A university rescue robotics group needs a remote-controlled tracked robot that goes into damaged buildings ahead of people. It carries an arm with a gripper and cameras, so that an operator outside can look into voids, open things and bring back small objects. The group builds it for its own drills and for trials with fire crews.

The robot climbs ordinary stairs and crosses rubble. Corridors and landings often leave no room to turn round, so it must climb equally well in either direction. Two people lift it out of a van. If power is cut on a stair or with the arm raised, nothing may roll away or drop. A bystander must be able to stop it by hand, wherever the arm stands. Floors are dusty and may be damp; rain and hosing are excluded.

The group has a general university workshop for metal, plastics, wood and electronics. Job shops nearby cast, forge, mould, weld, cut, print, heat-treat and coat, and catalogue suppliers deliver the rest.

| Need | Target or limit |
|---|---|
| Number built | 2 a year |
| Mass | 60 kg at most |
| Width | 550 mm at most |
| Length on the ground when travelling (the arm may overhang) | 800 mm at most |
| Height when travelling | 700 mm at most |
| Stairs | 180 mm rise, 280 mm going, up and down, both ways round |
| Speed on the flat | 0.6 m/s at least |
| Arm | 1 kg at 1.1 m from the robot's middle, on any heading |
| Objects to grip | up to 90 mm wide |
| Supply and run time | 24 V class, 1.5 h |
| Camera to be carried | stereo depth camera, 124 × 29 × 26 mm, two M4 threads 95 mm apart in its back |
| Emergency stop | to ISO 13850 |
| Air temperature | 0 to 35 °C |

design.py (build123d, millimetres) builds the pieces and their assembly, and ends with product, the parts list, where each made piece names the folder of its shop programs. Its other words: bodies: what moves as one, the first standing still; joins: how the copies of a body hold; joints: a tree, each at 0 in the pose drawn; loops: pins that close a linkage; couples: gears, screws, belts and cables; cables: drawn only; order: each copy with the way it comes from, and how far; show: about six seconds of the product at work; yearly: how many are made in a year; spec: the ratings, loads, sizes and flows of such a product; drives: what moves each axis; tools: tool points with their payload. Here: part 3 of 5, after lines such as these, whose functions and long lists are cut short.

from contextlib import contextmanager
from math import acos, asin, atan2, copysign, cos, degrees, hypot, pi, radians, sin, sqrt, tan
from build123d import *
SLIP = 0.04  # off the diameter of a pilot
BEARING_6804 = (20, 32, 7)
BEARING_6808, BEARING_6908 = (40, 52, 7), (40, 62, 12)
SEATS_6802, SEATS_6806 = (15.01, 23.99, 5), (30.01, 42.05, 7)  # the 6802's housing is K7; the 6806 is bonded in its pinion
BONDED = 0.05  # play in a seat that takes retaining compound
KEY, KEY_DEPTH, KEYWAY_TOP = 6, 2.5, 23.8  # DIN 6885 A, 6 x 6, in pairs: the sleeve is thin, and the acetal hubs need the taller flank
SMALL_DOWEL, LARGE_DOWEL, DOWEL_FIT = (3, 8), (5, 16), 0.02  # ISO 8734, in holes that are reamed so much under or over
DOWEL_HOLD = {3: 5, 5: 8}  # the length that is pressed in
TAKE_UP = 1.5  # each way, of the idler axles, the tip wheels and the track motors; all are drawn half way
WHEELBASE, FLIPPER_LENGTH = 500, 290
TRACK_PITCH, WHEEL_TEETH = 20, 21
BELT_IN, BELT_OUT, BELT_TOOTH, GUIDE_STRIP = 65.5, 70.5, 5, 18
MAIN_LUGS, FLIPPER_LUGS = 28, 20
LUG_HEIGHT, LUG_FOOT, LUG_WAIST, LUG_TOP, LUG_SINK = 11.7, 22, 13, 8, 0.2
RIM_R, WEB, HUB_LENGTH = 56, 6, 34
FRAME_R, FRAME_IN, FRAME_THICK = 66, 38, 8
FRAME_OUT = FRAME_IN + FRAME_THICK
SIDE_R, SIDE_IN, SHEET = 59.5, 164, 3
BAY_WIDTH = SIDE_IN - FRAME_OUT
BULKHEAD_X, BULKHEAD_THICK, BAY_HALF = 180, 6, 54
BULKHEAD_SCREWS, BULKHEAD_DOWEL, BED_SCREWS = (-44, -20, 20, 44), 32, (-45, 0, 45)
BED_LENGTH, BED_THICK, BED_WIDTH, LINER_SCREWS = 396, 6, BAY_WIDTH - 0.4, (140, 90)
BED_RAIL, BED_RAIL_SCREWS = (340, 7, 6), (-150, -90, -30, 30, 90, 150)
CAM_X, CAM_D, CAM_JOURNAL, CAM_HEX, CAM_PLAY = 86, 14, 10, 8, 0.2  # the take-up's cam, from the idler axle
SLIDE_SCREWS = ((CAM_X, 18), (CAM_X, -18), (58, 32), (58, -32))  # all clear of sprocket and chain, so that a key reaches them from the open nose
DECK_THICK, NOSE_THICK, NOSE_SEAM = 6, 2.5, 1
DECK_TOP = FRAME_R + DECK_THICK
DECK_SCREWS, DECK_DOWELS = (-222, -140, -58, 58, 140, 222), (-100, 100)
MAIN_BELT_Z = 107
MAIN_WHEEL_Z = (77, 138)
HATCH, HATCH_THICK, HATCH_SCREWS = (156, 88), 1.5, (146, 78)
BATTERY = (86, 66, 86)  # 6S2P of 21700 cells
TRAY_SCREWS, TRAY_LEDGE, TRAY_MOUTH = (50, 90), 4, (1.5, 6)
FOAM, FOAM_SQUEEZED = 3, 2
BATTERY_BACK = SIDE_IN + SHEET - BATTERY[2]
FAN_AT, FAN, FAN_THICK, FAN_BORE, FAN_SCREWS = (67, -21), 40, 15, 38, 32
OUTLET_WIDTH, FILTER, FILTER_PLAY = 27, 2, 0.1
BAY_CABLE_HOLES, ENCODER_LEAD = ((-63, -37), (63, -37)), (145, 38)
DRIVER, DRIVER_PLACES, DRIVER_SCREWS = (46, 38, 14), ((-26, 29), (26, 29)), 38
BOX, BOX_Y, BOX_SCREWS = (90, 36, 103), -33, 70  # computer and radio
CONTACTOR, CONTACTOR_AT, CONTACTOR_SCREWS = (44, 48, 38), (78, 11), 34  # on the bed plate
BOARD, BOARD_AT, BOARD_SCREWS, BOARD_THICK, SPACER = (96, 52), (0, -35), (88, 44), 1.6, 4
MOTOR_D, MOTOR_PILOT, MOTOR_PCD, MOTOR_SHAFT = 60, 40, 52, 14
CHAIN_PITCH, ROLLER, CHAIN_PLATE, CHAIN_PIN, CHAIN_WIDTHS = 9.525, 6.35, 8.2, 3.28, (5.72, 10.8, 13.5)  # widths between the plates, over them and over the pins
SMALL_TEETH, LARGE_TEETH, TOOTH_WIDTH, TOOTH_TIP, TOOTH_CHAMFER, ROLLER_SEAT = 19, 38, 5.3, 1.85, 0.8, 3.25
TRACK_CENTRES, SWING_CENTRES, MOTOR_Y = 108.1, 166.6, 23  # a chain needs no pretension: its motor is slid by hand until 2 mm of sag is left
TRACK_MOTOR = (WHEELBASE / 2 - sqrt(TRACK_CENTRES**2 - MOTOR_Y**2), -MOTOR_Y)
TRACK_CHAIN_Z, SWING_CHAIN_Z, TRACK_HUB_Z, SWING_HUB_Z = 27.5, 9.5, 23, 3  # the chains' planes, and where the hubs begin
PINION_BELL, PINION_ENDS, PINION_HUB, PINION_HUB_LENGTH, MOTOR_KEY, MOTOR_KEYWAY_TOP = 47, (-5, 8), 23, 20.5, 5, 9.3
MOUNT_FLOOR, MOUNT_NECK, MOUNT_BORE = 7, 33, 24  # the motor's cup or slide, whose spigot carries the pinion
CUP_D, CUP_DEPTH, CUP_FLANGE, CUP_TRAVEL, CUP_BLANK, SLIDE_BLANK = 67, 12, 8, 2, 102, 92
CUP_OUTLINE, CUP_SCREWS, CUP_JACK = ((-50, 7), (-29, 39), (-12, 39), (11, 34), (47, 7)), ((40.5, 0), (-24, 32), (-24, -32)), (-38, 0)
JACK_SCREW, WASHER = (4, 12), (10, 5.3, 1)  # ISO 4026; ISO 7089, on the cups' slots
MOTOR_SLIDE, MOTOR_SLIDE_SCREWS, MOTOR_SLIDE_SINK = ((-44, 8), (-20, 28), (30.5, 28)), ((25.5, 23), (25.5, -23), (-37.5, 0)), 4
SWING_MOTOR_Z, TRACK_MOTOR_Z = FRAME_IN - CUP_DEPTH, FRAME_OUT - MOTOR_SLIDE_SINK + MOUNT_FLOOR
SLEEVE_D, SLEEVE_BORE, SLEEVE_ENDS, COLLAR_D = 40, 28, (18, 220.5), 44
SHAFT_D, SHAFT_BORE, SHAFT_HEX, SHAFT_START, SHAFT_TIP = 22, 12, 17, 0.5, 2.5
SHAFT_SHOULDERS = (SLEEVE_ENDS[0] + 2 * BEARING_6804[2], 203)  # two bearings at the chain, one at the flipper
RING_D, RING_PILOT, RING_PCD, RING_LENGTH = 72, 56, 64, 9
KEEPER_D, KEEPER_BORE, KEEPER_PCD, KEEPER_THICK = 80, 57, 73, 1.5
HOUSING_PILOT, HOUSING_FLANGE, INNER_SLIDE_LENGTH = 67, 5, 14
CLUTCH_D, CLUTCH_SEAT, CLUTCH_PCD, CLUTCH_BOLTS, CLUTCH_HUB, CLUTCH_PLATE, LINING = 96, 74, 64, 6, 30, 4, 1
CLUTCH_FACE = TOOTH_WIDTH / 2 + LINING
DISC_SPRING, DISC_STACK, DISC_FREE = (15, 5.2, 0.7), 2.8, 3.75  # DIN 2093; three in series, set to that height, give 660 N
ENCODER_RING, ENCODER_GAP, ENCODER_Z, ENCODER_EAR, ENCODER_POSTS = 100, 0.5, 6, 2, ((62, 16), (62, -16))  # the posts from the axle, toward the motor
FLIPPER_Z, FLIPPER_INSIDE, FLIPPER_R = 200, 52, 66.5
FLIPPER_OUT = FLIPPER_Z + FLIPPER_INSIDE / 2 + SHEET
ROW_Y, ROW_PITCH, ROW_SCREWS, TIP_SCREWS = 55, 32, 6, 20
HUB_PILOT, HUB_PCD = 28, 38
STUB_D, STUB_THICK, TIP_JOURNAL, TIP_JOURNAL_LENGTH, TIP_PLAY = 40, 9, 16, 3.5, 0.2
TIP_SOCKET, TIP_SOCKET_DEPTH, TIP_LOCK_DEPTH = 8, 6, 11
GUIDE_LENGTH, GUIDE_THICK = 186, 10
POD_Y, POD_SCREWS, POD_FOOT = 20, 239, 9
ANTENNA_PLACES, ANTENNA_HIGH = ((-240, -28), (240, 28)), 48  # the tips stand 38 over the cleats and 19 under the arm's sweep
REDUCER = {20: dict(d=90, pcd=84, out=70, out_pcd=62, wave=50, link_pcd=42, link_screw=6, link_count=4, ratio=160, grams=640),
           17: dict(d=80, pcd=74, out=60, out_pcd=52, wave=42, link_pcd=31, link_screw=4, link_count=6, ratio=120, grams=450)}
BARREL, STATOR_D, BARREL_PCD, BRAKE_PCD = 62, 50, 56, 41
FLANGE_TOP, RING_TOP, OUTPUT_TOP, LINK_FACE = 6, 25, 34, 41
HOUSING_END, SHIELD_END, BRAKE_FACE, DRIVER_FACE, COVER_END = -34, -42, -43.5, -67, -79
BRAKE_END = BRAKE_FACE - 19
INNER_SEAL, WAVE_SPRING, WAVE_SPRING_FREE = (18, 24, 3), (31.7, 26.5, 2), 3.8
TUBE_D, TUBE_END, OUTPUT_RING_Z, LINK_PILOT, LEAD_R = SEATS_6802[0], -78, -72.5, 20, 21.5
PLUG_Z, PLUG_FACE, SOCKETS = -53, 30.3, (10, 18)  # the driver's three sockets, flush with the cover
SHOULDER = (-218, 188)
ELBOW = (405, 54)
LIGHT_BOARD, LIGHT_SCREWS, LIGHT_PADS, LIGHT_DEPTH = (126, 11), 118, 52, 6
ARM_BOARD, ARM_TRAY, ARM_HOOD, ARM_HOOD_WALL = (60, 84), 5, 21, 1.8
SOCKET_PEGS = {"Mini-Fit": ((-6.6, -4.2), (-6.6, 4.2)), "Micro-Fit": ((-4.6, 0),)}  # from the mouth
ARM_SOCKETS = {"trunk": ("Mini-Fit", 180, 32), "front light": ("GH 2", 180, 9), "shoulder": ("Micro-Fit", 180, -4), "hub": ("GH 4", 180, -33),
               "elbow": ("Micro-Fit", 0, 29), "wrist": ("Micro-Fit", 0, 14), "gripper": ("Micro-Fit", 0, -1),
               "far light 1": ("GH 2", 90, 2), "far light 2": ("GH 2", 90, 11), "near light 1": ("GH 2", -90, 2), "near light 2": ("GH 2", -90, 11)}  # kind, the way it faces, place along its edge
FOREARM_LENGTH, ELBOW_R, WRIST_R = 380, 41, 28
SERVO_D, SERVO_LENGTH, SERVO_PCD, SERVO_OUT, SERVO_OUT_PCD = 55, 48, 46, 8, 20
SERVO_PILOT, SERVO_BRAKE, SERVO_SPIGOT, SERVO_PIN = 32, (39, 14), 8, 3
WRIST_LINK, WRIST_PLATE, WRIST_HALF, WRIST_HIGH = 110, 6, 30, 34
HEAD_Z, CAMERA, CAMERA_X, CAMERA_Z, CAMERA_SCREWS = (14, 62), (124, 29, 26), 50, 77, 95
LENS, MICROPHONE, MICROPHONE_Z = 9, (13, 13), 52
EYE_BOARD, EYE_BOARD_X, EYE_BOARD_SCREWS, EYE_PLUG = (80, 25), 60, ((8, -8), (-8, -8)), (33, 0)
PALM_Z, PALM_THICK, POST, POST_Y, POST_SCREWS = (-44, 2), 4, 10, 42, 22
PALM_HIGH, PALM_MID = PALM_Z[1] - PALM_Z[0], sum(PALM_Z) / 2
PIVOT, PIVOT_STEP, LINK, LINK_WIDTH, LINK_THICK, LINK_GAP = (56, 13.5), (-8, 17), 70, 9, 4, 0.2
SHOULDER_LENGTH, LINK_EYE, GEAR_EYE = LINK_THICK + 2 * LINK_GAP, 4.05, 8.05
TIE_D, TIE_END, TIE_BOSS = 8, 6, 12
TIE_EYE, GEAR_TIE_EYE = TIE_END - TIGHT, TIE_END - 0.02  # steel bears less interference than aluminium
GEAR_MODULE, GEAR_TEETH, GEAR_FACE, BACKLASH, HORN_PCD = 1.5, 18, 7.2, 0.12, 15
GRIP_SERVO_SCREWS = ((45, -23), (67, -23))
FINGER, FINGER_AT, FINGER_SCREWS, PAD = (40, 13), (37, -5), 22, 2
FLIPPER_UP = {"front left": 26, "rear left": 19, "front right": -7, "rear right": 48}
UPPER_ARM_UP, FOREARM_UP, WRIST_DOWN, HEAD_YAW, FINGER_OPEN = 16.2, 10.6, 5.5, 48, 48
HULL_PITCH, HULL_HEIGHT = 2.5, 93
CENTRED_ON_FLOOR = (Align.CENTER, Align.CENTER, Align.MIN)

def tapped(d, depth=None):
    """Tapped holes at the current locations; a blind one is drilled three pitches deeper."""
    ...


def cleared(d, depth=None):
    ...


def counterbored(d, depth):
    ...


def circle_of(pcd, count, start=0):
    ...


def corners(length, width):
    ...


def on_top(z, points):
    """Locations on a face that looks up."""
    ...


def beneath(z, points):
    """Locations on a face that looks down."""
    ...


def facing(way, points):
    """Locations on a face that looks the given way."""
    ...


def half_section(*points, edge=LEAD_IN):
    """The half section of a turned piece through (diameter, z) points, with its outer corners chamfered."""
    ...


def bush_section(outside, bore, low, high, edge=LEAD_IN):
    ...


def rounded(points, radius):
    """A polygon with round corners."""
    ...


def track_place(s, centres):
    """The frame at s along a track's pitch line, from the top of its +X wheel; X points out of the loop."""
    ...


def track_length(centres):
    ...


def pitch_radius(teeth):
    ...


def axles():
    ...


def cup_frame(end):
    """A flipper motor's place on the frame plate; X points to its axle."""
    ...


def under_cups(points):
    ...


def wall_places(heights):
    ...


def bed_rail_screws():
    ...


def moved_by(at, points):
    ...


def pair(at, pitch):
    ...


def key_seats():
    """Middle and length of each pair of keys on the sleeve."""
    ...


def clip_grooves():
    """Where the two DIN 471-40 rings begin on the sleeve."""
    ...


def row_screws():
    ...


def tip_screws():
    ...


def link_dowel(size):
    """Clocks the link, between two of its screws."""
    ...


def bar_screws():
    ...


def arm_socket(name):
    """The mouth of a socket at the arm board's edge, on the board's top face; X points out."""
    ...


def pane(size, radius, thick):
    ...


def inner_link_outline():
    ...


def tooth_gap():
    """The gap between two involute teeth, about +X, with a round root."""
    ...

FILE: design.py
def geared_link(driven):
    """An inner link with a sector of teeth; the two are mirrored, and differ by half a tooth."""
    pitch_r, step = GEAR_MODULE * GEAR_TEETH / 2, 360 / GEAR_TEETH
    first, outline = -170 if driven else -180, inner_link_outline()
    with BuildPart() as p:
        with BuildSketch() as s:
            Circle(pitch_r - 1.5 * GEAR_MODULE)
            add(outline)
            fillet([v for v in s.vertices() if 5 < v.X < pitch_r and abs(v.Y) > 1], 4)
            with BuildLine():
                arc = CenterArc((0, 0), pitch_r + GEAR_MODULE, first, 6 * step)
                Polyline(arc @ 0, (0, 0), arc @ 1)
            make_face()
            with PolarLocations(0, 7, first, 7 * step):
                add(tooth_gap(), mode=Mode.SUBTRACT)
        extrude(amount=GEAR_FACE)
        with Locations((pitch_r + GEAR_MODULE + 1, 0, LINK_THICK)):
            Box(LINK, 2 * LINK_WIDTH, GEAR_FACE, align=(Align.MIN, Align.CENTER, Align.MIN), mode=Mode.SUBTRACT)
        with on_top(GEAR_FACE, [(LINK, 0)]):
            Hole(GEAR_TIE_EYE / 2)
        if driven:
            with on_top(GEAR_FACE, [(0, 0)]):
                Hole(LINK_EYE / 2)
            with on_top(GEAR_FACE, circle_of(HORN_PCD, 4)):
                counterbored(2.5, GEAR_FACE - LINK_THICK)
        else:
            with on_top(GEAR_FACE, [(0, 0)]):
                CounterBoreHole(GEAR_EYE / 2, 5.75, GEAR_FACE - LINK_THICK)
            mirror(about=Plane.XZ, mode=Mode.REPLACE)
    return p.part


def make_driven_link():
    return geared_link(True)


def make_follower_link():
    return geared_link(False)


def make_finger_bracket():
    """Origin at the inner link's pin."""
    (x, y), (length, thick), (bx, by) = FINGER_AT, FINGER, PIVOT_STEP
    outline = [(-7, -7), (x - length / 2, y - thick / 2), (x + length / 2, y - thick / 2), (x + length / 2, y + thick / 2), (x - length / 2, y + thick / 2 + 2), (bx + 4, by + 5), (bx - 5, by + 5), (bx - 5, by - 3)]
    with BuildPart() as p:
        extrude(rounded(outline, 3.2), amount=PALM_THICK)
        with on_top(PALM_THICK, [(0, 0)]):
            Hole(TIE_D / 2)
        with on_top(PALM_THICK, [PIVOT_STEP]):
            Hole(1.55)  # close, so that the shoulder screw has a seat
        with on_top(PALM_THICK, pair(FINGER_AT, FINGER_SCREWS)):
            cleared(3)
    return p.part


def make_finger():
    """Y is its height; it lies on its pad's face."""
    with BuildPart() as p:
        with BuildSketch():
            Rectangle(FINGER[0], PALM_HIGH)
        extrude(amount=FINGER[1])
        for way in (-1, 1):
            with facing((0, way, 0), [(x, way * PALM_HIGH / 2, FINGER[1] / 2) for x, _ in pair((0, 0), FINGER_SCREWS)]):
                tapped(3, 9)
    return p.part


def make_finger_pad():
    return pane((FINGER[0] - 2, PALM_HIGH - 2), 2, PAD)


def make_finger_post():
    with BuildPart() as p:
        revolve(bush_section(6, 0, -PALM_HIGH / 2, PALM_HIGH / 2, edge=0.3), Axis.Z)
        with Locations(Pos(0, 0, PALM_HIGH / 2), Pos(0, 0, -PALM_HIGH / 2) * Rot(180, 0, 0)):
            tapped(3, 7)
    return p.part


# ================================================================ Circuit boards, bare

def board(size, holes, d):
    with BuildPart() as p:
        with BuildSketch():
            Rectangle(*size)
            with Locations(holes):
                Circle(d / 2, mode=Mode.SUBTRACT)
        extrude(amount=BOARD_THICK)
    return p.part


def make_power_board():
    return board(BOARD, corners(*BOARD_SCREWS), 3.2)


def make_control_board():
    return board(BOARD, corners(*BOARD_SCREWS), 3.2)


def make_arm_board():
    pegs = [tuple((arm_socket(name) * Pos(*peg)).position)[:2] for name, (kind, _, _) in ARM_SOCKETS.items() for peg in SOCKET_PEGS.get(kind, ())]
    with BuildPart() as p:
        add(board(ARM_BOARD, bar_screws(), 3.2))
        with on_top(BOARD_THICK, pegs):
            Hole(1.5)
    return p.part


def make_light_bar_board():
    return board(LIGHT_BOARD, pair((0, 0), LIGHT_SCREWS), 2.2)


def make_eye_board():
    return board(EYE_BOARD, EYE_BOARD_SCREWS, 2.7)


# ================================================================ Bought parts

SOCKET_HEAD = {2: (3.8, 1.5), 2.5: (4.5, 2), 3: (5.5, 2.5), 4: (7, 3), 5: (8.5, 4), 6: (10, 5)}  # head, key
SCREW_KINDS = {"Cap": "ISO4762", "Flat": "ISO10642", "Button": "ISO7380", "Hex": "ISO4017"}


def make_screw(kind, d, length):
    head, key = SOCKET_HEAD[d]
    if kind == "Cap":
        outline, top = [(d, 0), (head, 0), (head, 0.9 * d), (0.9 * head, d)], d
    elif kind == "Button":
        outline, top, key = [(d, 0), (1.9 * d, 0), (1.9 * d, 0.1 * d), (1.5 * d, 0.38 * d), (0.9 * d, 0.55 * d)], 0.55 * d, 0.64 * d
    else:
        outline, top, key = [(d, -0.62 * d), (2.24 * d, 0)], 0, 0.64 * d
    with BuildPart() as p:
        revolve(half_section((0, -length), (d, -length), *outline, (0, top), edge=0), Axis.Z)
        with BuildSketch(Plane.XY.offset(top)):
            RegularPolygon(key / 2, 6, major_radius=False)
        extrude(amount=-0.4 * d, mode=Mode.SUBTRACT)
    return p.part


def make_hex_screw(d, length):
    with BuildPart() as p:
        with BuildSketch():
            RegularPolygon(0.8 * d, 6, major_radius=False)
        extrude(amount=0.7 * d)
        Cylinder(d / 2, length, align=(Align.CENTER, Align.CENTER, Align.MAX))
    return p.part


def make_disc_springs():
    """Three in series, as they sit; the lowest stands on its rim."""
    (outside, bore, thick), rise = DISC_SPRING, DISC_STACK / 3
    with BuildPart() as p:
        for k, (d, other) in enumerate(((outside, bore), (bore, outside), (outside, bore))):
            low, high = max(k * rise - 0.03, 0), min((k + 1) * rise + 0.03, DISC_STACK)
            revolve(half_section((d, low), (other, high - thick), (other, high), (d, low + thick), edge=0), Axis.Z)
    return p.part


def make_tapping_screw(d, length):
    with BuildPart() as p:
        revolve(half_section((0, -length), (0.2 * d, -length), (d, 0.8 * d - length), (d, 0), (1.9 * d, 0), (1.9 * d, 0.48 * d), (1.25 * d, 0.83 * d), (0, 0.83 * d), edge=0), Axis.Z)
    return p.part


def make_set_screw(d, length):
    with BuildPart() as p:
        revolve(bush_section(d, 0, -length, 0, edge=0), Axis.Z)
        with BuildSketch():
            RegularPolygon(d / 4, 6, major_radius=False)
        extrude(amount=-0.6 * d, mode=Mode.SUBTRACT)
    return p.part


def make_pivot_screw(shoulder, d, thread):
    """A shoulder screw; Z = 0 at the foot of the shoulder."""
    head, top = shoulder + 3, SHOULDER_LENGTH + 0.25 * shoulder + 1
    with BuildPart() as p:
        revolve(half_section((0, -thread), (d, -thread), (d, 0), (shoulder, 0), (shoulder, SHOULDER_LENGTH), (head, SHOULDER_LENGTH), (head, top), (0, top), edge=0), Axis.Z)
        with BuildSketch(Plane.XY.offset(top)):
            RegularPolygon(shoulder / 4, 6, major_radius=False)
        extrude(amount=-1.5, mode=Mode.SUBTRACT)
    return p.part


def make_ring(outside, bore, low, high, edge=0):
    with BuildPart() as p:
        revolve(bush_section(outside, bore, low, high, edge), Axis.Z)
    return p.part


def make_dowel(d, length):
    return make_ring(d, 0, 0, length, 0.3)


def make_grommet(hole, wall, rubber=1.2):
    """A rubber bush with a lip; Z = 0 on the face that the lip lies on."""
    bore = hole - 2 * rubber
    with BuildPart() as p:
        revolve(half_section((bore, -wall), (hole, -wall), (hole, 0), (hole + 2, 0), (hole + 2, 0.8), (bore, 0.8), edge=0), Axis.Z)
    return p.part


def make_nut():
    with BuildPart() as p:
        with BuildSketch():
            RegularPolygon(2.75, 6, major_radius=False)
            Circle(1.5, mode=Mode.SUBTRACT)
        extrude(amount=2.4)
        revolve(bush_section(5.2, 3, 2.4, 4, edge=0), Axis.Z)
    return p.part


def make_circlip(groove, outside, thick):
    with BuildPart() as p:
        with BuildSketch():
            Circle(outside / 2)
            Circle(groove / 2, mode=Mode.SUBTRACT)
            Rectangle(outside, groove / 8, align=(Align.MIN, Align.CENTER), mode=Mode.SUBTRACT)
        extrude(amount=thick)
    return p.part


def make_key(length):
    with BuildPart() as p:
        with BuildSketch():
            SlotOverall(length, KEY)
        extrude(amount=KEY)
    return p.part


def make_track_belt(centres, width, guide=0):
    """An endless T20 belt; the guide strip runs between the two wheels of an axle."""
    tip = BELT_IN - BELT_TOOTH
    with BuildPart() as p:
        with BuildSketch():
            SlotCenterToCenter(centres, 2 * BELT_OUT)
            SlotCenterToCenter(centres, 2 * BELT_IN, mode=Mode.SUBTRACT)
            with Locations([track_place(s, centres) for s in range(0, track_length(centres), TRACK_PITCH)]):
                Polygon((tip, -2.8), (BELT_IN + 1, -5.2), (BELT_IN + 1, 5.2), (tip, 2.8), align=None)
        extrude(amount=width / 2, both=True)
        if guide:
            with BuildSketch(Plane.XY.offset(sum(MAIN_WHEEL_Z) / 2 - MAIN_BELT_Z)):
                SlotCenterToCenter(centres, 2 * BELT_IN + 2)
                SlotCenterToCenter(centres, 2 * tip + 1, mode=Mode.SUBTRACT)
            extrude(amount=guide / 2, both=True)
    return p.part


def chain_rollers(centres, links):
    """The rollers of a chain from the large sprocket, at the origin, to the small one on +X; each sprocket has one on the X axis."""
    large, small = pitch_radius(LARGE_TEETH), pitch_radius(SMALL_TEETH)
    leave = 90 - degrees(asin((large - small) / centres))
    first, last = (180 - leave) * LARGE_TEETH / 360, links / 2 - leave * SMALL_TEETH / 360
    on_large, on_small = (lambda a: Vector(large, 0).rotate(Axis.Z, a)), (lambda a: Vector(centres, 0) + Vector(small, 0).rotate(Axis.Z, a))
    upper = [on_large(180 - 360 * k / LARGE_TEETH) if k < first else on_small(360 * (links / 2 - k) / SMALL_TEETH) if k > last
             else on_large(leave) + (on_small(leave) - on_large(leave)) * ((k - first) / (last - first)) for k in range(links // 2 + 1)]
    return [(v.X, v.Y) for v in upper] + [(v.X, -v.Y) for v in upper[-2:0:-1]]


def make_chain(centres, links):
    rollers, (inside, outside, pins) = chain_rollers(centres, links), CHAIN_WIDTHS
    large, small = pitch_radius(LARGE_TEETH), pitch_radius(SMALL_TEETH)
    lean = asin((large - small) / centres)
    nx, ny = sin(lean), cos(lean)
    with BuildPart() as p:
        with BuildSketch(Plane.XY.offset(inside / 2), Plane.XY.offset(-outside / 2)):
            for extra, mode in ((CHAIN_PLATE / 2, Mode.ADD), (-CHAIN_PLATE / 2, Mode.SUBTRACT)):
                a, b = large + extra, small + extra
                with BuildLine():
                    ThreePointArc((a * nx, a * ny), (-a, 0), (a * nx, -a * ny))
                    Line((a * nx, -a * ny), (centres + b * nx, -b * ny))
                    ThreePointArc((centres + b * nx, -b * ny), (centres + b, 0), (centres + b * nx, b * ny))
                    Line((centres + b * nx, b * ny), (a * nx, a * ny))
                make_face(mode=mode)
        extrude(amount=(outside - inside) / 2)
        with Locations(rollers):
            Cylinder(ROLLER / 2, inside)
            Cylinder(CHAIN_PIN / 2, pins)
    return p.part


def make_encoder_head():
    """Reads the ring on a clutch hub across its gap; the origin lies on the axle, in the face that stands on the posts."""
    (x, y), face = ENCODER_POSTS[0], ENCODER_RING / 2 + ENCODER_GAP
    with BuildPart() as p:
        with Locations((x, 0)):
            Box(8, 2 * y + 8, ENCODER_EAR, align=(Align.CENTER, Align.CENTER, Align.MAX))
        with Locations((face, 0)):
            Box(x + 4 - face, 20, CLUTCH_PLATE + 0.5, align=(Align.MIN, Align.CENTER, Align.MAX))
        with on_top(0, ENCODER_POSTS):
            cleared(3)
    return p.part


def make_gearmotor(gearhead):
    """Gearhead, flat motor, brake and encoder behind the flange at Z = 0."""
    motor = gearhead + 37
    with BuildPart() as p:
        revolve(half_section((MOTOR_SHAFT + 0.2, 3), (MOTOR_PILOT - SLIP, 3), (MOTOR_PILOT - SLIP, 0), (MOTOR_D, 0), (MOTOR_D, -gearhead), (54, -gearhead), (54, -gearhead - 4), (MOTOR_D, -gearhead - 4),
                             (MOTOR_D, -motor), (46, -motor), (46, -motor - 19), (0, -motor - 19), (0, -20.2), (MOTOR_SHAFT + 0.2, -20.2), edge=0), Axis.Z)
        with on_top(0, circle_of(MOTOR_PCD, 4, 45)):
            Hole(2, 10)
    return p.part


def make_gearmotor_shaft():
    with BuildPart() as p:
        revolve(bush_section(MOTOR_SHAFT, 0, -20, 23), Axis.Z)
        with Locations((0, 6.5, 13)):
            Box(MOTOR_KEY, MOTOR_KEY, 18)
    return p.part


def make_case(size, holes=(), d=3, depth=8, radius=2):
    """A bought box that stands on Z = 0, with tapped holes in its underside."""
    with BuildPart() as p:
        with BuildSketch():
            RectangleRounded(*size[:2], radius)
        extrude(amount=size[2])
        if holes:
            with beneath(0, holes):
                Hole(d / 2, depth)
    return p.part

def make_battery():
    """The pack has a sunken handle in its outer end."""
    with BuildPart() as p:
        add(make_case(BATTERY, radius=5))
        with Locations((0, 0, BATTERY[2])):
            Box(44, 36, 20, mode=Mode.SUBTRACT)
            Box(44, 8, 3, align=(Align.CENTER, Align.CENTER, Align.MAX))
    return p.part


def make_finned_case(size, holes):
    """A driver, converter or hub on its heat spreader, with fins."""
    with BuildPart() as p:
        add(make_case(size, holes, depth=min(7, size[2] - 5)))
        with Locations((0, 0, size[2])):
            with GridLocations(5, 1, int(size[0] / 5) - 1, 1):
                Box(2.5, size[1], 6, mode=Mode.SUBTRACT)
    return p.part


def fan_screws():
    return corners(FAN_SCREWS, FAN_SCREWS)[1:3]


def make_fan():
    with BuildPart() as p:
        add(make_case((FAN, FAN, FAN_THICK), fan_screws(), depth=FAN_THICK))
        Hole(FAN_BORE / 2)
        Cylinder(9, FAN_THICK, align=CENTRED_ON_FLOOR)
        with Locations((0, 0, FAN_THICK / 2)):
            with PolarLocations(13.5, 5):
                Box(12, 11, 1, rotation=(40, 0, 0))
    return p.part


def make_stub_antenna():
    """Z = 0 on the deck; its lead leaves through the stud."""
    with BuildPart() as p:
        revolve(half_section((0, -DECK_THICK), (6, -DECK_THICK), (6, 0), (10, 0), (10, 10), (8, 14), (7, ANTENNA_HIGH - 2), (4, ANTENNA_HIGH), (0, ANTENNA_HIGH), edge=0), Axis.Z)
    return p.part


def panel_switch(*knob):
    """A 16 mm panel device; Z = 0 on the panel, and knob is its outline above the bezel."""
    return half_section((0, -19), (14, -19), (14, -10), (16, -10), (16, 0), (20, 0), (20, 2), *knob, edge=0)


def make_stop_button():
    with BuildPart() as p:
        revolve(panel_switch((14, 2), (14, 7), (30, 8), (31, 11), (26, 13), (14, 14.5), (0, 15)), Axis.Z)
    return p.part


def make_main_switch():
    with BuildPart() as p:
        revolve(panel_switch((30, 2), (30, 9), (27, 12), (0, 12)), Axis.Z)
        with BuildSketch(Plane.XY.offset(12)):
            SlotOverall(26, 7)
        extrude(amount=7)
    return p.part


def make_small_camera(size, lens):
    """A square camera body that ends at Z = 0, with its lens in front."""
    with BuildPart() as p:
        Box(*size, align=(Align.CENTER, Align.CENTER, Align.MAX))
        revolve(half_section((0, 0), (lens, 0), (lens, 3), (0.7 * lens, 3), (0.7 * lens, 2.4), (0, 3), edge=0), Axis.Z)
    return p.part


def camera_lenses():
    """Two imagers, the colour camera and the projector."""
    return pair((0, 0), CAMERA_SCREWS) + [(-11, 0), (10, 0)]


def make_depth_camera():
    wide, high, deep = CAMERA
    with BuildPart() as p:
        with BuildSketch():
            SlotOverall(wide, high)
        extrude(amount=deep)
        fillet(p.edges().group_by(Axis.Z)[-1], 2)
        with BuildSketch(Plane.XY.offset(deep)):
            SlotOverall(wide - 9, high - 9)
        extrude(amount=-1, mode=Mode.SUBTRACT)
        with on_top(deep - 1, camera_lenses()):
            Cylinder(LENS / 2, 1, align=CENTRED_ON_FLOOR)
        with on_top(deep, camera_lenses()):
            Hole(LENS / 4, 3)
        with beneath(0, pair((0, 0), CAMERA_SCREWS)):
            Hole(2, 4)
    return p.part


def make_depth_camera_glass():
    """The camera's dark front, round its lenses."""
    with BuildPart() as p:
        with BuildSketch():
            SlotOverall(CAMERA[0] - 9, CAMERA[1] - 9)
        extrude(amount=1)
        with on_top(1, camera_lenses()):
            Hole(LENS / 2)
    return p.part


def make_reducer_ring(size):
    """The fixed part of a hollow strain wave gear: flexspline and the crossed roller bearing's outer ring."""
    r = REDUCER[size]
    w = r["wave"]
    with BuildPart() as p:
        revolve(half_section((w + 2, FLANGE_TOP), (r["d"], FLANGE_TOP), (r["d"], RING_TOP), (r["out"] + 0.2, RING_TOP), (r["out"] + 0.2, 9.5), (w + 1.6, 9.5), (w + 1.6, 30), (w + 0.2, 30), (w + 0.2, 8.5), (w + 2, 8.5), edge=0), Axis.Z)
        with on_top(RING_TOP, circle_of(r["pcd"], 8, 22.5)):
            cleared(3)
    return p.part


def make_reducer_output(size):
    """Circular spline and the crossed roller bearing's inner ring."""
    r = REDUCER[size]
    with BuildPart() as p:
        revolve(bush_section(r["out"], r["wave"] + 2, 9.7, OUTPUT_TOP, edge=0), Axis.Z)
        with on_top(OUTPUT_TOP, circle_of(r["out_pcd"], 8, 22.5)):
            Hole(1.5, 8)
    return p.part


def make_wave_generator(size):
    with BuildPart() as p:
        revolve(half_section((19, 10), (26, 10), (26, 22), (REDUCER[size]["wave"], 22), (REDUCER[size]["wave"], 30), (19, 30), edge=0), Axis.Z)
    return p.part


def make_stator():
    with BuildPart() as p:
        revolve(half_section((30, -11), (33, -11), (33, -7.6), (45, -7.6), (45, -11), (STATOR_D - BONDED, -11), (STATOR_D - BONDED, -25), (45, -25), (45, -28.5), (33, -28.5), (33, -25), (30, -25), edge=0), Axis.Z)
    return p.part


def make_brake():
    """Magnet, armature and plate of a power-off brake, notched for the leads and the plug."""
    z = BRAKE_FACE
    with BuildPart() as p:
        revolve(half_section((23, z), (48, z), (48, BRAKE_END), (23, BRAKE_END), (23, z - 4.2), (36, z - 4.2), (36, z - 1.8), (23, z - 1.8), edge=0), Axis.Z)
        with on_top(z, circle_of(BRAKE_PCD, 3, 60)):
            cleared(2.5)
        with PolarLocations(24, 2, angular_range=240):
            Box(10, 11, 200, mode=Mode.SUBTRACT)
    return p.part


def make_brake_disc():
    z = BRAKE_FACE
    with BuildPart() as p:
        revolve(half_section((19, z), (22.5, z), (22.5, z - 2), (35, z - 2), (35, z - 4), (22.5, z - 4), (22.5, z - 10), (19, z - 10), edge=0), Axis.Z)
    return p.part


def make_joint_driver():
    """A ring-shaped servo drive with both encoder heads, three spacers and a row of sockets."""
    back = DRIVER_FACE - BOARD_THICK
    with BuildPart() as p:
        revolve(bush_section(48, 17, back, DRIVER_FACE, edge=0), Axis.Z)
        with on_top(DRIVER_FACE, circle_of(BRAKE_PCD, 3, 60)):
            Cylinder(2.4, BRAKE_END - DRIVER_FACE, align=CENTRED_ON_FLOOR)
            cleared(2.5)
        with Locations((21.7, 0, DRIVER_FACE)):
            Box(4.4, SOCKETS[0], PLUG_Z - DRIVER_FACE, align=CENTRED_ON_FLOOR)
        with Locations((PLUG_FACE, 0, PLUG_Z)):
            Box(PLUG_FACE - 19.5, *SOCKETS, align=(Align.MAX, Align.CENTER, Align.CENTER))
        with Locations((0, 0, back - 1.5)):
            with PolarLocations(18.5, 3):
                Box(7, 16, 3)
    return p.part


def make_wrist_actuator():
    """The brake sits on its back."""
    pilot, brake, back = SERVO_PILOT - SLIP, SERVO_BRAKE[0] - SLIP, -SERVO_LENGTH - SERVO_BRAKE[1]
    with BuildPart() as p:
        revolve(half_section((28.2, 2), (pilot, 2), (pilot, 0), (SERVO_D, 0), (SERVO_D, -SERVO_LENGTH), (brake, -SERVO_LENGTH), (brake, back), (0, back), (0, -6.2), (28.2, -6.2), edge=0.6), Axis.Z)
        with on_top(0, circle_of(SERVO_PCD, 4, 45)):
            Hole(1.5, 7.5)
        with beneath(-SERVO_LENGTH, circle_of(SERVO_PCD, 4, 45)):
            Hole(1.5, 7.5)
    return p.part


def make_wrist_actuator_output():
    with BuildPart() as p:
        revolve(bush_section(28, 0, -6, SERVO_OUT), Axis.Z)
        revolve(bush_section(SERVO_SPIGOT - SLIP, 0, 0, SERVO_OUT + SHEET), Axis.Z)
        with on_top(SERVO_OUT, circle_of(SERVO_OUT_PCD, 1, 45)):
            Cylinder((SERVO_PIN - DOWEL_FIT) / 2, SHEET, align=CENTRED_ON_FLOOR)
        with on_top(SERVO_OUT, circle_of(SERVO_OUT_PCD, 4)):
            Hole(1.5, 8)
    return p.part


def make_grip_servo():
    """Origin on the output axis, on top of the case."""
    with BuildPart() as p:
        with BuildSketch():
            with Locations((0, -15.5)):
                RectangleRounded(33.5, 58.5, 3)
        extrude(amount=-44)
        Hole(10.1, 4.2)
        with on_top(0, moved_by((-PIVOT[0], -PIVOT[1]), GRIP_SERVO_SCREWS)):
            Hole(1.5, 7.5)
    return p.part


def make_grip_servo_horn():
    top = PALM_THICK + LINK_GAP
    with BuildPart() as p:
        revolve(bush_section(20, 0, -4, top), Axis.Z)
        Cylinder(2, top + 3, align=CENTRED_ON_FLOOR)
        with on_top(top, circle_of(HORN_PCD, 4)):
            Hole(1.25, 6)
    return p.part


# ================================================================ Where everything stands, in the order of assembly

places, bodies, joins, joints, couples, loops, drives, order = {}, {"hull": []}, [], [], [], [], [], []
benches = [order]
FLIP = Rot(180, 0, 0)


def point(frame, x=0, y=0, z=0):
    return [round(v, 4) for v in (frame * Pos(x, y, z)).position]


def toward(frame, x=0, y=0, z=0):
    return [round(v, 6) for v in ((frame * Pos(x, y, z)).position - frame.position).normalized()]


def up(frame):
    return toward(frame, z=1)


def down(frame):
    return toward(frame, z=-1)


def copy(piece, place, body):
    """Stands one more copy of a piece in the product, and gives its name."""
    places.setdefault(piece, []).append(place)
    name = f"{piece}-{len(places[piece])}"
    bodies.setdefault(body, []).append(name)
    return name


def step(names, way=None, travel=40, **words):
    benches[-1].append({"put": list(names), **({"from": way, "travel": travel} if way else {}), **words})
    return names


def put(piece, place, body, way=None, travel=40, **join):
    """Puts one copy in from the given way; press=, glue= or snap= names what it is joined to."""
    name, = step([copy(piece, place, body)], way, travel)
    joins.extend([name, other, kind] for kind, other in join.items())
    return name


@contextmanager
def group(name, way=None, travel=60, **words):
    """What is built on the bench first, and then put in as one."""
    benches.append([])
    yield
    steps = benches.pop()
    order.append({"group": name, "steps": steps})
    step([f"@{name}"], way, travel, **words)


def screw(kind, d, length, frame, points, body, sunk_by=0):
    """Drives screws whose heads bear on the frame's XY plane."""
    return step([copy(f"{kind} screw M{d}x{length}", frame * Pos(x, y), body) for x, y in points], up(frame), length + sunk_by + 3)


def bearing(kind, place, way, housing, outer_body, inner_body, travel=15, fit="press"):
    """Fits a ball bearing into its housing, and gives its inner ring."""
    outer, inner = step([copy(f"Bearing {kind} outer ring", place, outer_body), copy(f"Bearing {kind} inner ring", place, inner_body)], way, travel)
    joins.extend([[outer, housing, fit]] if fit else [])
    return inner


def dowels(size, frame, points, body, holder):
    """Presses dowels into the face that is the frame's XY plane."""
    d, length = size
    pins = step([copy(f"Dowel {d}x{length}", frame * Pos(x, y, -DOWEL_HOLD[d]), body) for x, y in points], up(frame), length)
    joins.extend([pin, holder, "press"] for pin in pins)


def hinge(name, on, frame, z=0, sense=1, **words):
    joints.append({"name": name, "type": "hinge", "on": on, "moves": name, "at": point(frame, z=z), "axis": toward(frame, z=sense), **words})


HULL = Pos(0, 0, HULL_HEIGHT) * Rot(0, HULL_PITCH, 0)
DECK = HULL * Pos(0, 0, DECK_TOP)
SIDES = {"left": HULL * Rot(90, 0, 0), "right": HULL * Rot(0, 0, 180) * Rot(90, 0, 0)}
ENDS = {"left": {1: "rear left", -1: "front left"}, "right": {1: "front right", -1: "rear right"}}  # +1 is the driven end
TURRET = SIDES["left"]
UPPER_ARM = TURRET * Pos(*SHOULDER) * Rot(0, 0, UPPER_ARM_UP)
FOREARM = UPPER_ARM * Pos(*ELBOW) * Rot(0, 0, 180 - FOREARM_UP - UPPER_ARM_UP)
WRIST = FOREARM * Pos(FOREARM_LENGTH, 0) * Rot(0, 0, FOREARM_UP + WRIST_DOWN)
YAW = WRIST * Pos(WRIST_LINK, 0) * Rot(90, 0, 0)
HEAD = YAW * Rot(0, 0, HEAD_YAW)
FACE = HEAD * Plane.YZ.location


def arm_joint(name, size, cover, fixed, turned, on, moves, travel):
    """J1, J2 or J3: frameless motor, brake, driver, encoders and strain wave gear on one hollow axis."""
    rotor_body, wide = f"{name} rotor", BEARING_6804[2]
    with group(f"{name} joint", up(fixed), travel):
        housing = put(f"Joint housing {size}", fixed, on)
        front = bearing(6804, fixed * Pos(0, 0, -wide), down(fixed), housing, on, rotor_body, 40)
        stator = put("Stator", fixed, on, down(fixed), 30, glue=housing)
        with group(f"{name} rotor", down(fixed), 80):
            shaft = put("Rotor shaft", fixed, rotor_body)
            rotor = put("Rotor", fixed, rotor_body, down(fixed), 60, glue=shaft)
            seat_frame = fixed * Pos(0, 0, HOUSING_END + 2 - wide)
            _, rear = step([copy("Bearing 6804 outer ring", seat_frame, on), copy("Bearing 6804 inner ring", seat_frame, rotor_body)], down(fixed), 40)
        # The seal follows the shaft, so that a sleeve can back the front bearing's inner ring as the shaft is pressed in.
        put("Shaft seal", fixed, on, up(fixed), 40, press=housing)
        with group(f"{name} shield", down(fixed), 40):
            put("Bearing shield", fixed, on)
            put("Wave spring", seat_frame * Pos(0, 0, -WAVE_SPRING[2]), on, up(fixed), 15)
        # The wave generator is pressed on while the shaft's rear end stands free on the anvil.
        ring, output, wave = step([copy(f"Reducer ring {size}", fixed, on), copy(f"Reducer output {size}", turned, moves), copy(f"Wave generator {size}", fixed, rotor_body)], up(fixed), 30)
        _, disc = step([copy("Brake", fixed, on), copy("Brake disc", fixed, rotor_body)], down(fixed), 30)
        put("Motor encoder ring", fixed, rotor_body, down(fixed), 8, glue=shaft)
        put("Joint driver", fixed, on, down(fixed), 20)
        screw("Cap", 2.5, 30, fixed * Pos(0, 0, DRIVER_FACE - BOARD_THICK) * FLIP, circle_of(BRAKE_PCD, 3, 60), on)
        with group(f"{name} hub", up(fixed), 125):
            hub = put(f"Output hub {size}", turned, moves)
            dowels(LARGE_DOWEL, turned * Pos(0, 0, LINK_FACE), link_dowel(size), moves, hub)
            put("Inner seal", turned * Pos(0, 0, OUTPUT_TOP - 2), moves, down(turned), 8, press=hub)
            tube = put("Cable tube", turned, moves, up(turned), 125, glue=hub)
        screw("Cap", 3, 10, turned * Pos(0, 0, LINK_FACE - 3.2), circle_of(REDUCER[size]["out_pcd"], 8, 22.5), moves)
        put("Output encoder ring", turned, moves, down(fixed), 8, glue=tube)
        with group(f"{name} cover", down(fixed), 40):
            joins.append([bearing(6802, fixed * Pos(0, 0, TUBE_END), up(fixed), put(cover, fixed, on), on, moves, 40), tube, "press"])
        screw("Cap", 3, 50, fixed * Pos(0, 0, COVER_END) * FLIP, circle_of(BARREL_PCD, 3, 60), on)
    joins.extend([[part, shaft, "press"] for part in (front, rear, wave)] + [[disc, shaft, "glue"]])
    hinge(rotor_body, on, fixed, -18)
    couples.append({"follows": rotor_body, "drive": name, "ratio": REDUCER[size]["ratio"] + 1, "between": [wave, output if moves == name else ring], "unit": True})
    return [stator, rotor]


def reducer_screws(size, frame, length, body):
    screw("Cap", 3, length, frame * Pos(0, 0, RING_TOP), circle_of(REDUCER[size]["pcd"], 8, 22.5), body)


def chain_frame(axle, motor_frame, z):
    """On the axle, in a chain's plane; X points to the motor."""
    motor = (axle.inverse() * motor_frame).position
    return axle * Pos(0, 0, z) * Rot(0, 0, degrees(atan2(motor.Y, motor.X)))


def gearmotor(kind, frame, axle, body):
    """Screws a gearmotor to its cup or slide; its shaft stands as the chain has turned it."""
    turned = Location(frame.position, (chain_frame(axle, frame, 0) * FLIP).orientation)
    parts = step([copy(f"{kind} gearmotor", frame, "hull"), copy(f"{kind} gearmotor shaft", turned, body)], down(frame), 40)
    screw("Flat", 4, 14, frame * Pos(0, 0, MOUNT_FLOOR), circle_of(MOTOR_PCD, 4, 45), "hull")
    return parts


def chain_drive(name, piece, frame, centres, wheel, body, mount, shaft):
    """Puts a motor's pinion on, and lays the chain round it and the large sprocket: its connecting link closes it in place, so it can be changed in the built robot."""
    pinion_frame, motor_body = frame * Pos(centres, 0) * FLIP, f"{name} motor"
    with group(f"{name} pinion", down(frame), 30):
        pinion = put("Motor sprocket", pinion_frame, motor_body)
        race = bearing(6806, pinion_frame * Pos(0, 0, -SEATS_6806[2] / 2), down(pinion_frame), pinion, motor_body, "hull", 20, "glue")
    chain, = step([copy(piece, frame, "hull")], in_place="opened")
    joins.extend([[race, mount, "press"], [pinion, shaft, "glue"]])  # the key drives the pinion, and retaining compound keeps it from fretting
    couples.append({"follows": motor_body, "drive": body, "between": [pinion, wheel], "belt": chain})


def clutch(name, hub_frame, sprocket_frame):
    """A flipper's slip clutch, set on the bench; both frames lie in the chain's plane. Gives its sprocket."""
    out, plate = up(hub_frame), hub_frame * Pos(0, 0, CLUTCH_FACE)
    bolts = circle_of(CLUTCH_PCD, CLUTCH_BOLTS)
    with group(f"{name} clutch", down(hub_frame), 30):
        hub = put("Clutch hub", hub_frame, name)
        put("Flipper encoder ring", hub_frame * Pos(0, 0, -CLUTCH_FACE - CLUTCH_PLATE), name, down(hub_frame), 8, glue=hub)
        put("Clutch lining", hub_frame * Pos(0, 0, -CLUTCH_FACE), name, out, 15)
        sprocket = put("Swing sprocket", sprocket_frame, name, out, 15)
        put("Clutch lining", plate * Pos(0, 0, -LINING), name, out, 10)
        put("Clutch plate", plate, name, out, 10)
        step([copy("Disc springs", plate * Pos(x, y, CLUTCH_PLATE), name) for x, y in bolts], out, 5)
        screw("Hex", 5, 16, plate * Pos(0, 0, CLUTCH_PLATE + DISC_STACK), bolts, name)
    return sprocket


def encoder_head(axle, end):
    """It stands on the frame plate at the driven axle, and on the inner slide at the idler."""
    frame, length = axle * Rot(0, 0, 90 + 90 * end) * Pos(0, 0, ENCODER_Z), (FRAME_IN if end > 0 else FRAME_OUT) - ENCODER_Z
    step([copy(f"Encoder post {length}", frame * Pos(x, y), "hull") for x, y in ENCODER_POSTS], down(axle), 45)
    put("Flipper encoder head", frame, "hull", down(axle), 10)
    screw("Cap", 3, 40 if end > 0 else 50, frame * Pos(0, 0, -ENCODER_EAR) * FLIP, ENCODER_POSTS, "hull")


def track(name, belt, lug, frame, centres, count, start, body, travel, way_round=Location()):
    """Vulcanises the cleats to a belt, and slides it over its wheels while its take-up is slack."""
    with group(name, up(frame), travel):
        band = put(belt, frame * way_round, body)
        for k in range(count):
            place = frame * track_place(start + k * track_length(centres) / count, centres) * Pos(BELT_OUT - LUG_SINK, 0) * Plane(origin=(0, 0, 0), x_dir=(0, 0, 1), z_dir=(1, 0, 0)).location
            put(lug, place, body, up(place), 5, glue=band)
    return band


def ring_with_bearing(frame, body, wheel_body):
    """A bearing ring on the face of a plate at Z = 0, screwed from behind."""
    ring = put("Bearing ring", frame, body, up(frame), 10)
    screw("Flat", 3, 10, frame * Pos(0, 0, -SHEET) * FLIP, circle_of(RING_PCD, 4, 45), body)
    return bearing(6808, frame * Pos(0, 0, RING_LENGTH - BEARING_6808[2]), up(frame), ring, body, wheel_body)


def keys(axle, seat_name, body):
    z, length = key_seats()[seat_name]
    for way in (1, -1):
        put(f"Key 6x6x{length}", axle * Plane(origin=(0, way * (SLEEVE_D / 2 - KEY_DEPTH), z), x_dir=(0, 0, 1), z_dir=(0, way, 0)).location, body, toward(axle, y=way), 8)


def kept_bearing(face, housing, wheel_body, length):
    """An axle's inner bearing under its keeper, with screws of that length; the seat opens in the frame's XY plane."""
    race = bearing(6908, face * Pos(0, 0, -BEARING_6908[2]), up(face), housing, "hull", wheel_body, fit=None)
    put("Bearing keeper", face, "hull", up(face), 10)
    screw("Button", 3, length, face * Pos(0, 0, KEEPER_THICK), circle_of(KEEPER_PCD, 3), "hull")
    return race


def flipper_frame(side, end):
    angle = FLIPPER_UP[ENDS[side][end]]
    return SIDES[side] * Pos(end * WHEELBASE / 2, 0) * Rot(0, 0, angle if end > 0 else 180 - angle)


def flipper(side, end, wheel_body, sleeve, shaft):
    name, axle, frame = ENDS[side][end], SIDES[side] * Pos(end * WHEELBASE / 2, 0), flipper_frame(side, end)
    body, tip_body, out = f"{name} flipper", f"{name} tip wheel", up(axle)
    inner, outer, tip_axis = frame * Pos(0, 0, FLIPPER_Z - FLIPPER_INSIDE / 2), frame * Pos(0, 0, FLIPPER_Z + FLIPPER_INSIDE / 2), frame * Pos(FLIPPER_LENGTH, 0, FLIPPER_Z)
    turn = (FLIPPER_UP[name] if end > 0 else 180 - FLIPPER_UP[name]) * WHEEL_TEETH / 360 % 1
    way_round = Rot(0 if 0.25 < turn < 0.75 else 180, 0, 0)  # in which the belt's teeth meet the hub wheel's
    put("Wheel spacer", axle * Pos(0, 0, SIDE_IN - RING_LENGTH + BEARING_6808[2]), wheel_body, out, 70)
    with group(f"{name} inner plate", out, 60):
        put("Flipper inner plate", inner * FLIP, body)
        joins.append([ring_with_bearing(inner, body, wheel_body), sleeve, "press"])
        for way in (frame, frame * Pos(0, 0, 2 * FLIPPER_Z) * FLIP):
            put("Flipper guide", way * Pos(FLIPPER_LENGTH / 2, ROW_Y - GUIDE_THICK / 2, FLIPPER_Z) * Rot(-90, 0, 0), body, out, 10)
        put("Inner tip stub", inner * Pos(FLIPPER_LENGTH, TAKE_UP), body, out, 10)
        screw("Flat", 3, 12, inner * FLIP * Pos(0, 0, SHEET), row_screws(), body)
        screw("Flat", 3, 10, inner * FLIP * Pos(0, 0, SHEET), tip_screws(), body)
        with group(f"{name} tip wheel", out, 55):
            tip, race_z = put("Tip wheel", tip_axis * way_round, tip_body), HUB_LENGTH / 2 - 1 - BEARING_6804[2]
            races = [bearing(6804, tip_axis * FLIP * Pos(0, 0, race_z), down(axle), tip, tip_body, body, 20)]
            tip_axle = put("Tip axle", tip_axis, body, out, 45)
            races.append(bearing(6804, tip_axis * Pos(0, 0, race_z), out, tip, tip_body, body, 20))
    keys(axle, "hub wheel", wheel_body)
    hub = put("Track wheel", axle * Pos(0, 0, FLIPPER_Z), wheel_body, out, 55)
    put("Circlip 40", axle * Pos(0, 0, clip_grooves()[1]), wheel_body, out, 14, snap=sleeve)
    band = track(f"{name} flipper track", "Flipper belt", "Flipper lug", frame * Pos(FLIPPER_LENGTH / 2, 0, FLIPPER_Z), FLIPPER_LENGTH, FLIPPER_LUGS, 22, body, 60, way_round)
    with group(f"{name} outer plate", out, 25):
        put("Hub flange", frame, body, down(axle), 10, glue=put("Flipper outer plate", outer, body))
        screw("Flat", 3, 8, outer * Pos(0, 0, SHEET), circle_of(HUB_PCD, 6), body)
        put("Tip stub", outer * Pos(FLIPPER_LENGTH, TAKE_UP) * Rot(0, 180, 0), body, down(axle), 10)
        screw("Flat", 3, 10, outer * Pos(0, 0, SHEET), tip_screws(), body)
    screw("Flat", 3, 12, outer * Pos(0, 0, SHEET), row_screws(), body)
    put("Circlip 16", frame * Pos(0, 0, FLIPPER_OUT - SHAFT_TIP + 0.05), body, out, 8, snap=shaft)
    put("Shaft plug", frame * Pos(0, 0, FLIPPER_OUT), body, out, 12, press=shaft)
    lock = tip_axis * Pos(0, TAKE_UP) * FLIP * Pos(0, 0, FLIPPER_INSIDE / 2 - STUB_THICK + TIP_JOURNAL_LENGTH - TIP_LOCK_DEPTH)
    screw("Cap", 4, 35, lock, [(0, 0)], body, 20)
    joins.extend([race, tip_axle, "press"] for race in races)
    hinge(body, "hull", axle, FLIPPER_Z, end)
    hinge(tip_body, body, tip_axis)
    couples.append({"follows": tip_body, "drive": wheel_body, "between": [tip, hub], "belt": band})  # it also turns as its flipper swings


def bulkhead_frame(side, end):
    """On the bay's face of a bulkhead, Z toward the wheels."""
    return SIDES[side] * Pos(end * (BULKHEAD_X - BULKHEAD_THICK / 2), 0, FRAME_OUT + BAY_WIDTH / 2) * Rot(0, 90 * end, 0)


def bay(side):
    """Bulkheads with their electronics, the take-up's cam, and the roof and floor on which the track slides."""
    s, out = SIDES[side], up(SIDES[side])
    tray = put("Battery tray", s * Pos(0, 0, FRAME_OUT), "hull", out, 120)
    put("Battery pad", s * Pos(0, 0, BATTERY_BACK - FOAM_SQUEEZED), "hull", out, 95, glue=tray)
    screw("Cap", 3, 10, s * Pos(0, 0, FRAME_OUT + 3), corners(*TRAY_SCREWS), "hull")
    for end, name in ENDS[side].items():
        wall = bulkhead_frame(side, end)
        units = [("Motor driver", DRIVER_PLACES[0], DRIVER_SCREWS), ("Motor driver" if end > 0 else "DC converter", DRIVER_PLACES[1], DRIVER_SCREWS)]
        units += [("Computer" if side == "left" else "Radio", (0, BOX_Y), BOX_SCREWS)] * (end < 0)
        with group(f"{name} bulkhead", out, 125):
            plate = put("Bulkhead" if end > 0 else "Idler bulkhead", wall, "hull")
            for way in (-1, 1):
                dowels(SMALL_DOWEL, wall * Pos(way * BAY_WIDTH / 2, 0, BULKHEAD_THICK / 2) * Rot(0, 90 * way, 0), [(0, BULKHEAD_DOWEL)], "hull", plate)
            for unit, place, pitch in units:
                put(unit, wall * Pos(*place) * FLIP, "hull", down(wall), 10)
                screw("Cap", 3, 8, wall * Pos(0, 0, BULKHEAD_THICK - 3.5), pair(place, pitch), "hull")
    screw("Cap", 3, 14, s * Pos(0, 0, FRAME_IN) * Rot(0, 180, 0), wall_places(BULKHEAD_SCREWS), "hull")
    put("Take-up cam", s * Pos(CAM_X - WHEELBASE / 2, TAKE_UP), "hull", out, 130)
    roof, floor = (s * Pos(0, way * BAY_HALF, FRAME_OUT + BAY_WIDTH / 2) * Rot(-90 * way, 0, 0) for way in (1, -1))
    with group(f"{side} floor", out, 125):
        put("Bed plate", floor, "hull")
        put("Contactor", floor * Pos(*CONTACTOR_AT) * FLIP, "hull", down(floor), 10)
        screw("Flat", 3, 8, floor * Pos(0, 0, SHEET), pair(CONTACTOR_AT, CONTACTOR_SCREWS), "hull")
        put("Bed liner", floor * Pos(0, 0, SHEET), "hull", up(floor), 10)
        screw("Flat", 3, 6, floor * Pos(0, 0, BED_THICK), corners(*LINER_SCREWS), "hull")
    put("Track bed", roof, "hull", up(roof), 20)
    for bed in (roof, floor):
        screw("Flat", 3, 12, bed * Pos(0, 0, BED_THICK), wall_places(BED_SCREWS), "hull")


def track_side(side):
    """One half of the hull, with its track, two flippers, three gearmotors and battery. The other half is the same, turned about the vertical."""
    s, ends = SIDES[side], ENDS[side]
    out, inward, spine = up(s), down(s), s * Pos(0, 0, FRAME_IN) * FLIP
    wheels = {1: f"{side} track", -1: f"{side} idler"}
    axle = {end: s * Pos(end * WHEELBASE / 2, 0) for end in ends}
    plate = put("Frame plate", s * Pos(0, 0, FRAME_IN), "hull")
    dowels(SMALL_DOWEL, s * Pos(0, FRAME_R, FRAME_IN + FRAME_THICK / 2) * Rot(-90, 0, 0), [(x, 0) for x in DECK_DOWELS], "hull", plate)
    dowels(LARGE_DOWEL, spine, [(x, -y) for x, y in under_cups([CUP_JACK])], "hull", plate)
    for end in ends:
        put("Grommet 9", spine * Pos(end * ENCODER_LEAD[0], -ENCODER_LEAD[1]), "hull", inward, 10, press=plate)
    housing = put("Axle housing", axle[1] * Pos(0, 0, FRAME_OUT), "hull", out, 12)
    races = {1: [kept_bearing(axle[1] * Pos(0, 0, FRAME_OUT + HOUSING_FLANGE), housing, wheels[1], 12)]}
    with group(f"{side} take-up", out, 15):
        slide = put("Inner slide", axle[-1] * Pos(0, 0, FRAME_OUT), "hull")
        races[-1] = [kept_bearing(axle[-1] * Pos(0, 0, FRAME_OUT + INNER_SLIDE_LENGTH) * Rot(0, 0, 180), slide, wheels[-1], 8)]
    screw("Button", 5, 16, spine, moved_by(axles()[0], SLIDE_SCREWS), "hull")

    track_frame = s * Pos(*TRACK_MOTOR, TRACK_MOTOR_Z) * FLIP
    with group(f"{side} track motor", out, 30):
        motor_slide = put("Motor slide", track_frame, "hull")
        track_motor = gearmotor("Track", track_frame, axle[1], f"{side} track motor")
    screw("Button", 5, 10, track_frame * Pos(0, 0, TRACK_MOTOR_Z - FRAME_IN), MOTOR_SLIDE_SCREWS, "hull")
    swing_frames, cups, swing_motors = {end: s * cup_frame(end) * Pos(0, 0, SWING_MOTOR_Z) * FLIP for end in ends}, {}, {}
    for end, name in ends.items():
        cup = swing_frames[end]
        with group(f"{name} flipper motor", inward, 135):
            cups[end] = put("Motor cup", cup, "hull")
            swing_motors[end] = gearmotor("Flipper", cup, axle[end], f"{name} flipper motor")
            put("Jack screw", cup * Pos(CUP_JACK[0] - LARGE_DOWEL[0] / 2, 0, CUP_FLANGE / 2 - CUP_DEPTH) * Rot(0, -90, 0) * Pos(0, 0, JACK_SCREW[1]), "hull", toward(cup, x=-1), 15)
        flange = cup * Pos(0, 0, CUP_FLANGE - CUP_DEPTH)
        step([copy("Washer M5", flange * Pos(x, y), "hull") for x, y in CUP_SCREWS], inward, 5)
        screw("Button", 5, 16, flange * Pos(0, 0, WASHER[2]), CUP_SCREWS, "hull")
    bay(side)

    sleeves, shafts, inner_wheels = {}, {}, {}
    for end, name in ends.items():
        body, wide = f"{name} flipper", BEARING_6804[2]
        with group(f"{name} axle", out, 170):
            sleeve = sleeves[end] = put("Wheel sleeve", axle[end], wheels[end])
            inner_rings = [bearing(6804, axle[end] * Pos(0, 0, SHAFT_SHOULDERS[1]), out, sleeve, wheels[end], body, 25)]
            shafts[end] = put("Flipper shaft", flipper_frame(side, end), body, inward, 215)
            inner_rings += [bearing(6804, axle[end] * Pos(0, 0, z), inward, sleeve, wheels[end], body, 35) for z in (SLEEVE_ENDS[0] + wide, SLEEVE_ENDS[0])]
            keys(axle[end], "inner wheel", wheels[end])
            keys(axle[end], "outer wheel", wheels[end])
            inner_wheels[end] = put("Track wheel", axle[end] * Pos(0, 0, MAIN_WHEEL_Z[0]), wheels[end], inward, 100)
            if end > 0:
                put("Drive spacer", axle[end] * Pos(0, 0, FRAME_OUT + HOUSING_FLANGE), wheels[end], inward, 65)
        joins.extend([ring, shafts[end], "press"] for ring in inner_rings)
        hinge(wheels[end], "hull", axle[end], MAIN_BELT_Z, 1 if side == "left" else -1)
    band = track(f"{side} main track", "Main belt", "Main lug", s * Pos(0, 0, MAIN_BELT_Z), WHEELBASE, MAIN_LUGS, 1, "hull", 185)
    outer_wheels = {end: put("Track wheel", axle[end] * Pos(0, 0, MAIN_WHEEL_Z[1]), wheels[end], out, 115) for end in ends}
    couples.extend({"follows": wheels[-1], "drive": wheels[1], "between": [row[-1], row[1]], "belt": band} for row in (inner_wheels, outer_wheels))

    inside, outside = s * Pos(0, 0, SIDE_IN), s * Pos(0, 0, SIDE_IN + SHEET)
    with group(f"{side} side plate", out, 80):
        put("Side plate", inside, "hull")
        races[1].append(ring_with_bearing(axle[1] * Pos(0, 0, SIDE_IN) * FLIP, "hull", wheels[1]))
        slide_frame = axle[-1] * Pos(0, 0, SIDE_IN) * FLIP
        slide = put("Take-up slide", slide_frame, "hull", inward, 10)
        races[-1].append(bearing(6808, slide_frame * Pos(0, 0, RING_LENGTH - BEARING_6808[2]), inward, slide, "hull", wheels[-1]))
        screw("Button", 5, 10, outside, moved_by(axles()[0], SLIDE_SCREWS[:2]), "hull")
        put("Bed rail", inside * Pos(0, BED_RAIL[1] / 2 - BAY_HALF) * FLIP, "hull", inward, 10)
        screw("Flat", 3, 8, outside, bed_rail_screws(), "hull")
        put("Fan", inside * Pos(*FAN_AT) * FLIP * Rot(0, 0, 90), "hull", inward, 20)
        screw("Flat", 3, 10, outside, moved_by(FAN_AT, fan_screws()), "hull")
    screw("Flat", 3, 8, outside, wall_places(BULKHEAD_SCREWS), "hull")
    put("Battery", s * Pos(0, 0, BATTERY_BACK), "hull", out, 95)
    with group(f"{side} hatch", out, 10):
        hatch = put("Battery hatch", outside, "hull")
        for piece in ("Fan filter", "Vent filter"):
            put(piece, outside * Pos(0, 0, -FILTER), "hull", inward, 5, glue=hatch)
    screw("Button", 3, 4, outside * Pos(0, 0, HATCH_THICK), corners(*HATCH_SCREWS), "hull")
    joins.extend([race, sleeves[end], "press"] for end in ends for race in races[end])

    keys(axle[1], "sprocket", wheels[1])
    sprocket = put("Track sprocket", axle[1] * Pos(0, 0, TRACK_CHAIN_Z), wheels[1], inward, 45)
    chain_drive(wheels[1], "Track chain", chain_frame(axle[1], track_frame, TRACK_CHAIN_Z), TRACK_CENTRES, sprocket, wheels[1], motor_slide, track_motor[1])
    put("Idler collar", axle[-1] * Pos(0, 0, TRACK_HUB_Z), wheels[-1], inward, 50)
    for end in ends:
        put("Circlip 40", axle[end] * Pos(0, 0, clip_grooves()[0]), wheels[end], inward, 25, snap=sleeves[end])
    hinge(f"{side} track motor", "hull", track_frame, sense=-1 if side == "left" else 1)
    drives.append({"joint": wheels[1], "by": track_motor, "rated": 22, "peak": 50, "speed": 690, "brake": True})  # 0.8 m/s
    for end, name in ends.items():
        body, frame = f"{name} flipper", flipper_frame(side, end)
        flipper(side, end, wheels[end], sleeves[end], shafts[end])
        plane = chain_frame(axle[end], swing_frames[end], SWING_CHAIN_Z)
        sprocket = clutch(body, frame * Pos(0, 0, SWING_CHAIN_Z), plane)
        put("Circlip 16", frame * Pos(0, 0, SWING_HUB_Z - 1.05), body, inward, 8, snap=shafts[end])
        encoder_head(axle[end], end)
        chain_drive(body, "Swing chain", plane, SWING_CENTRES, sprocket, body, cups[end], swing_motors[end][1])
        hinge(f"{body} motor", "hull", swing_frames[end], sense=-end)
        drives.append({"joint": body, "by": swing_motors[end], "rated": 60, "peak": 110, "speed": 45, "brake": True})

    seat_frame = s * Pos(*BOARD_AT, FRAME_IN) * Rot(0, 180, 0)
    step([copy("Board spacer", seat_frame * Pos(x, y), "hull") for x, y in corners(*BOARD_SCREWS)], inward, 10)
    put("Power board" if side == "left" else "Control board", seat_frame * Pos(0, 0, SPACER), "hull", inward, 40)
    screw("Cap", 3, 12, seat_frame * Pos(0, 0, SPACER + BOARD_THICK), corners(*BOARD_SCREWS), "hull")


def pod_frame(turn):
    return DECK * Rot(0, 0, turn) * Pos(POD_SCREWS, -POD_Y)
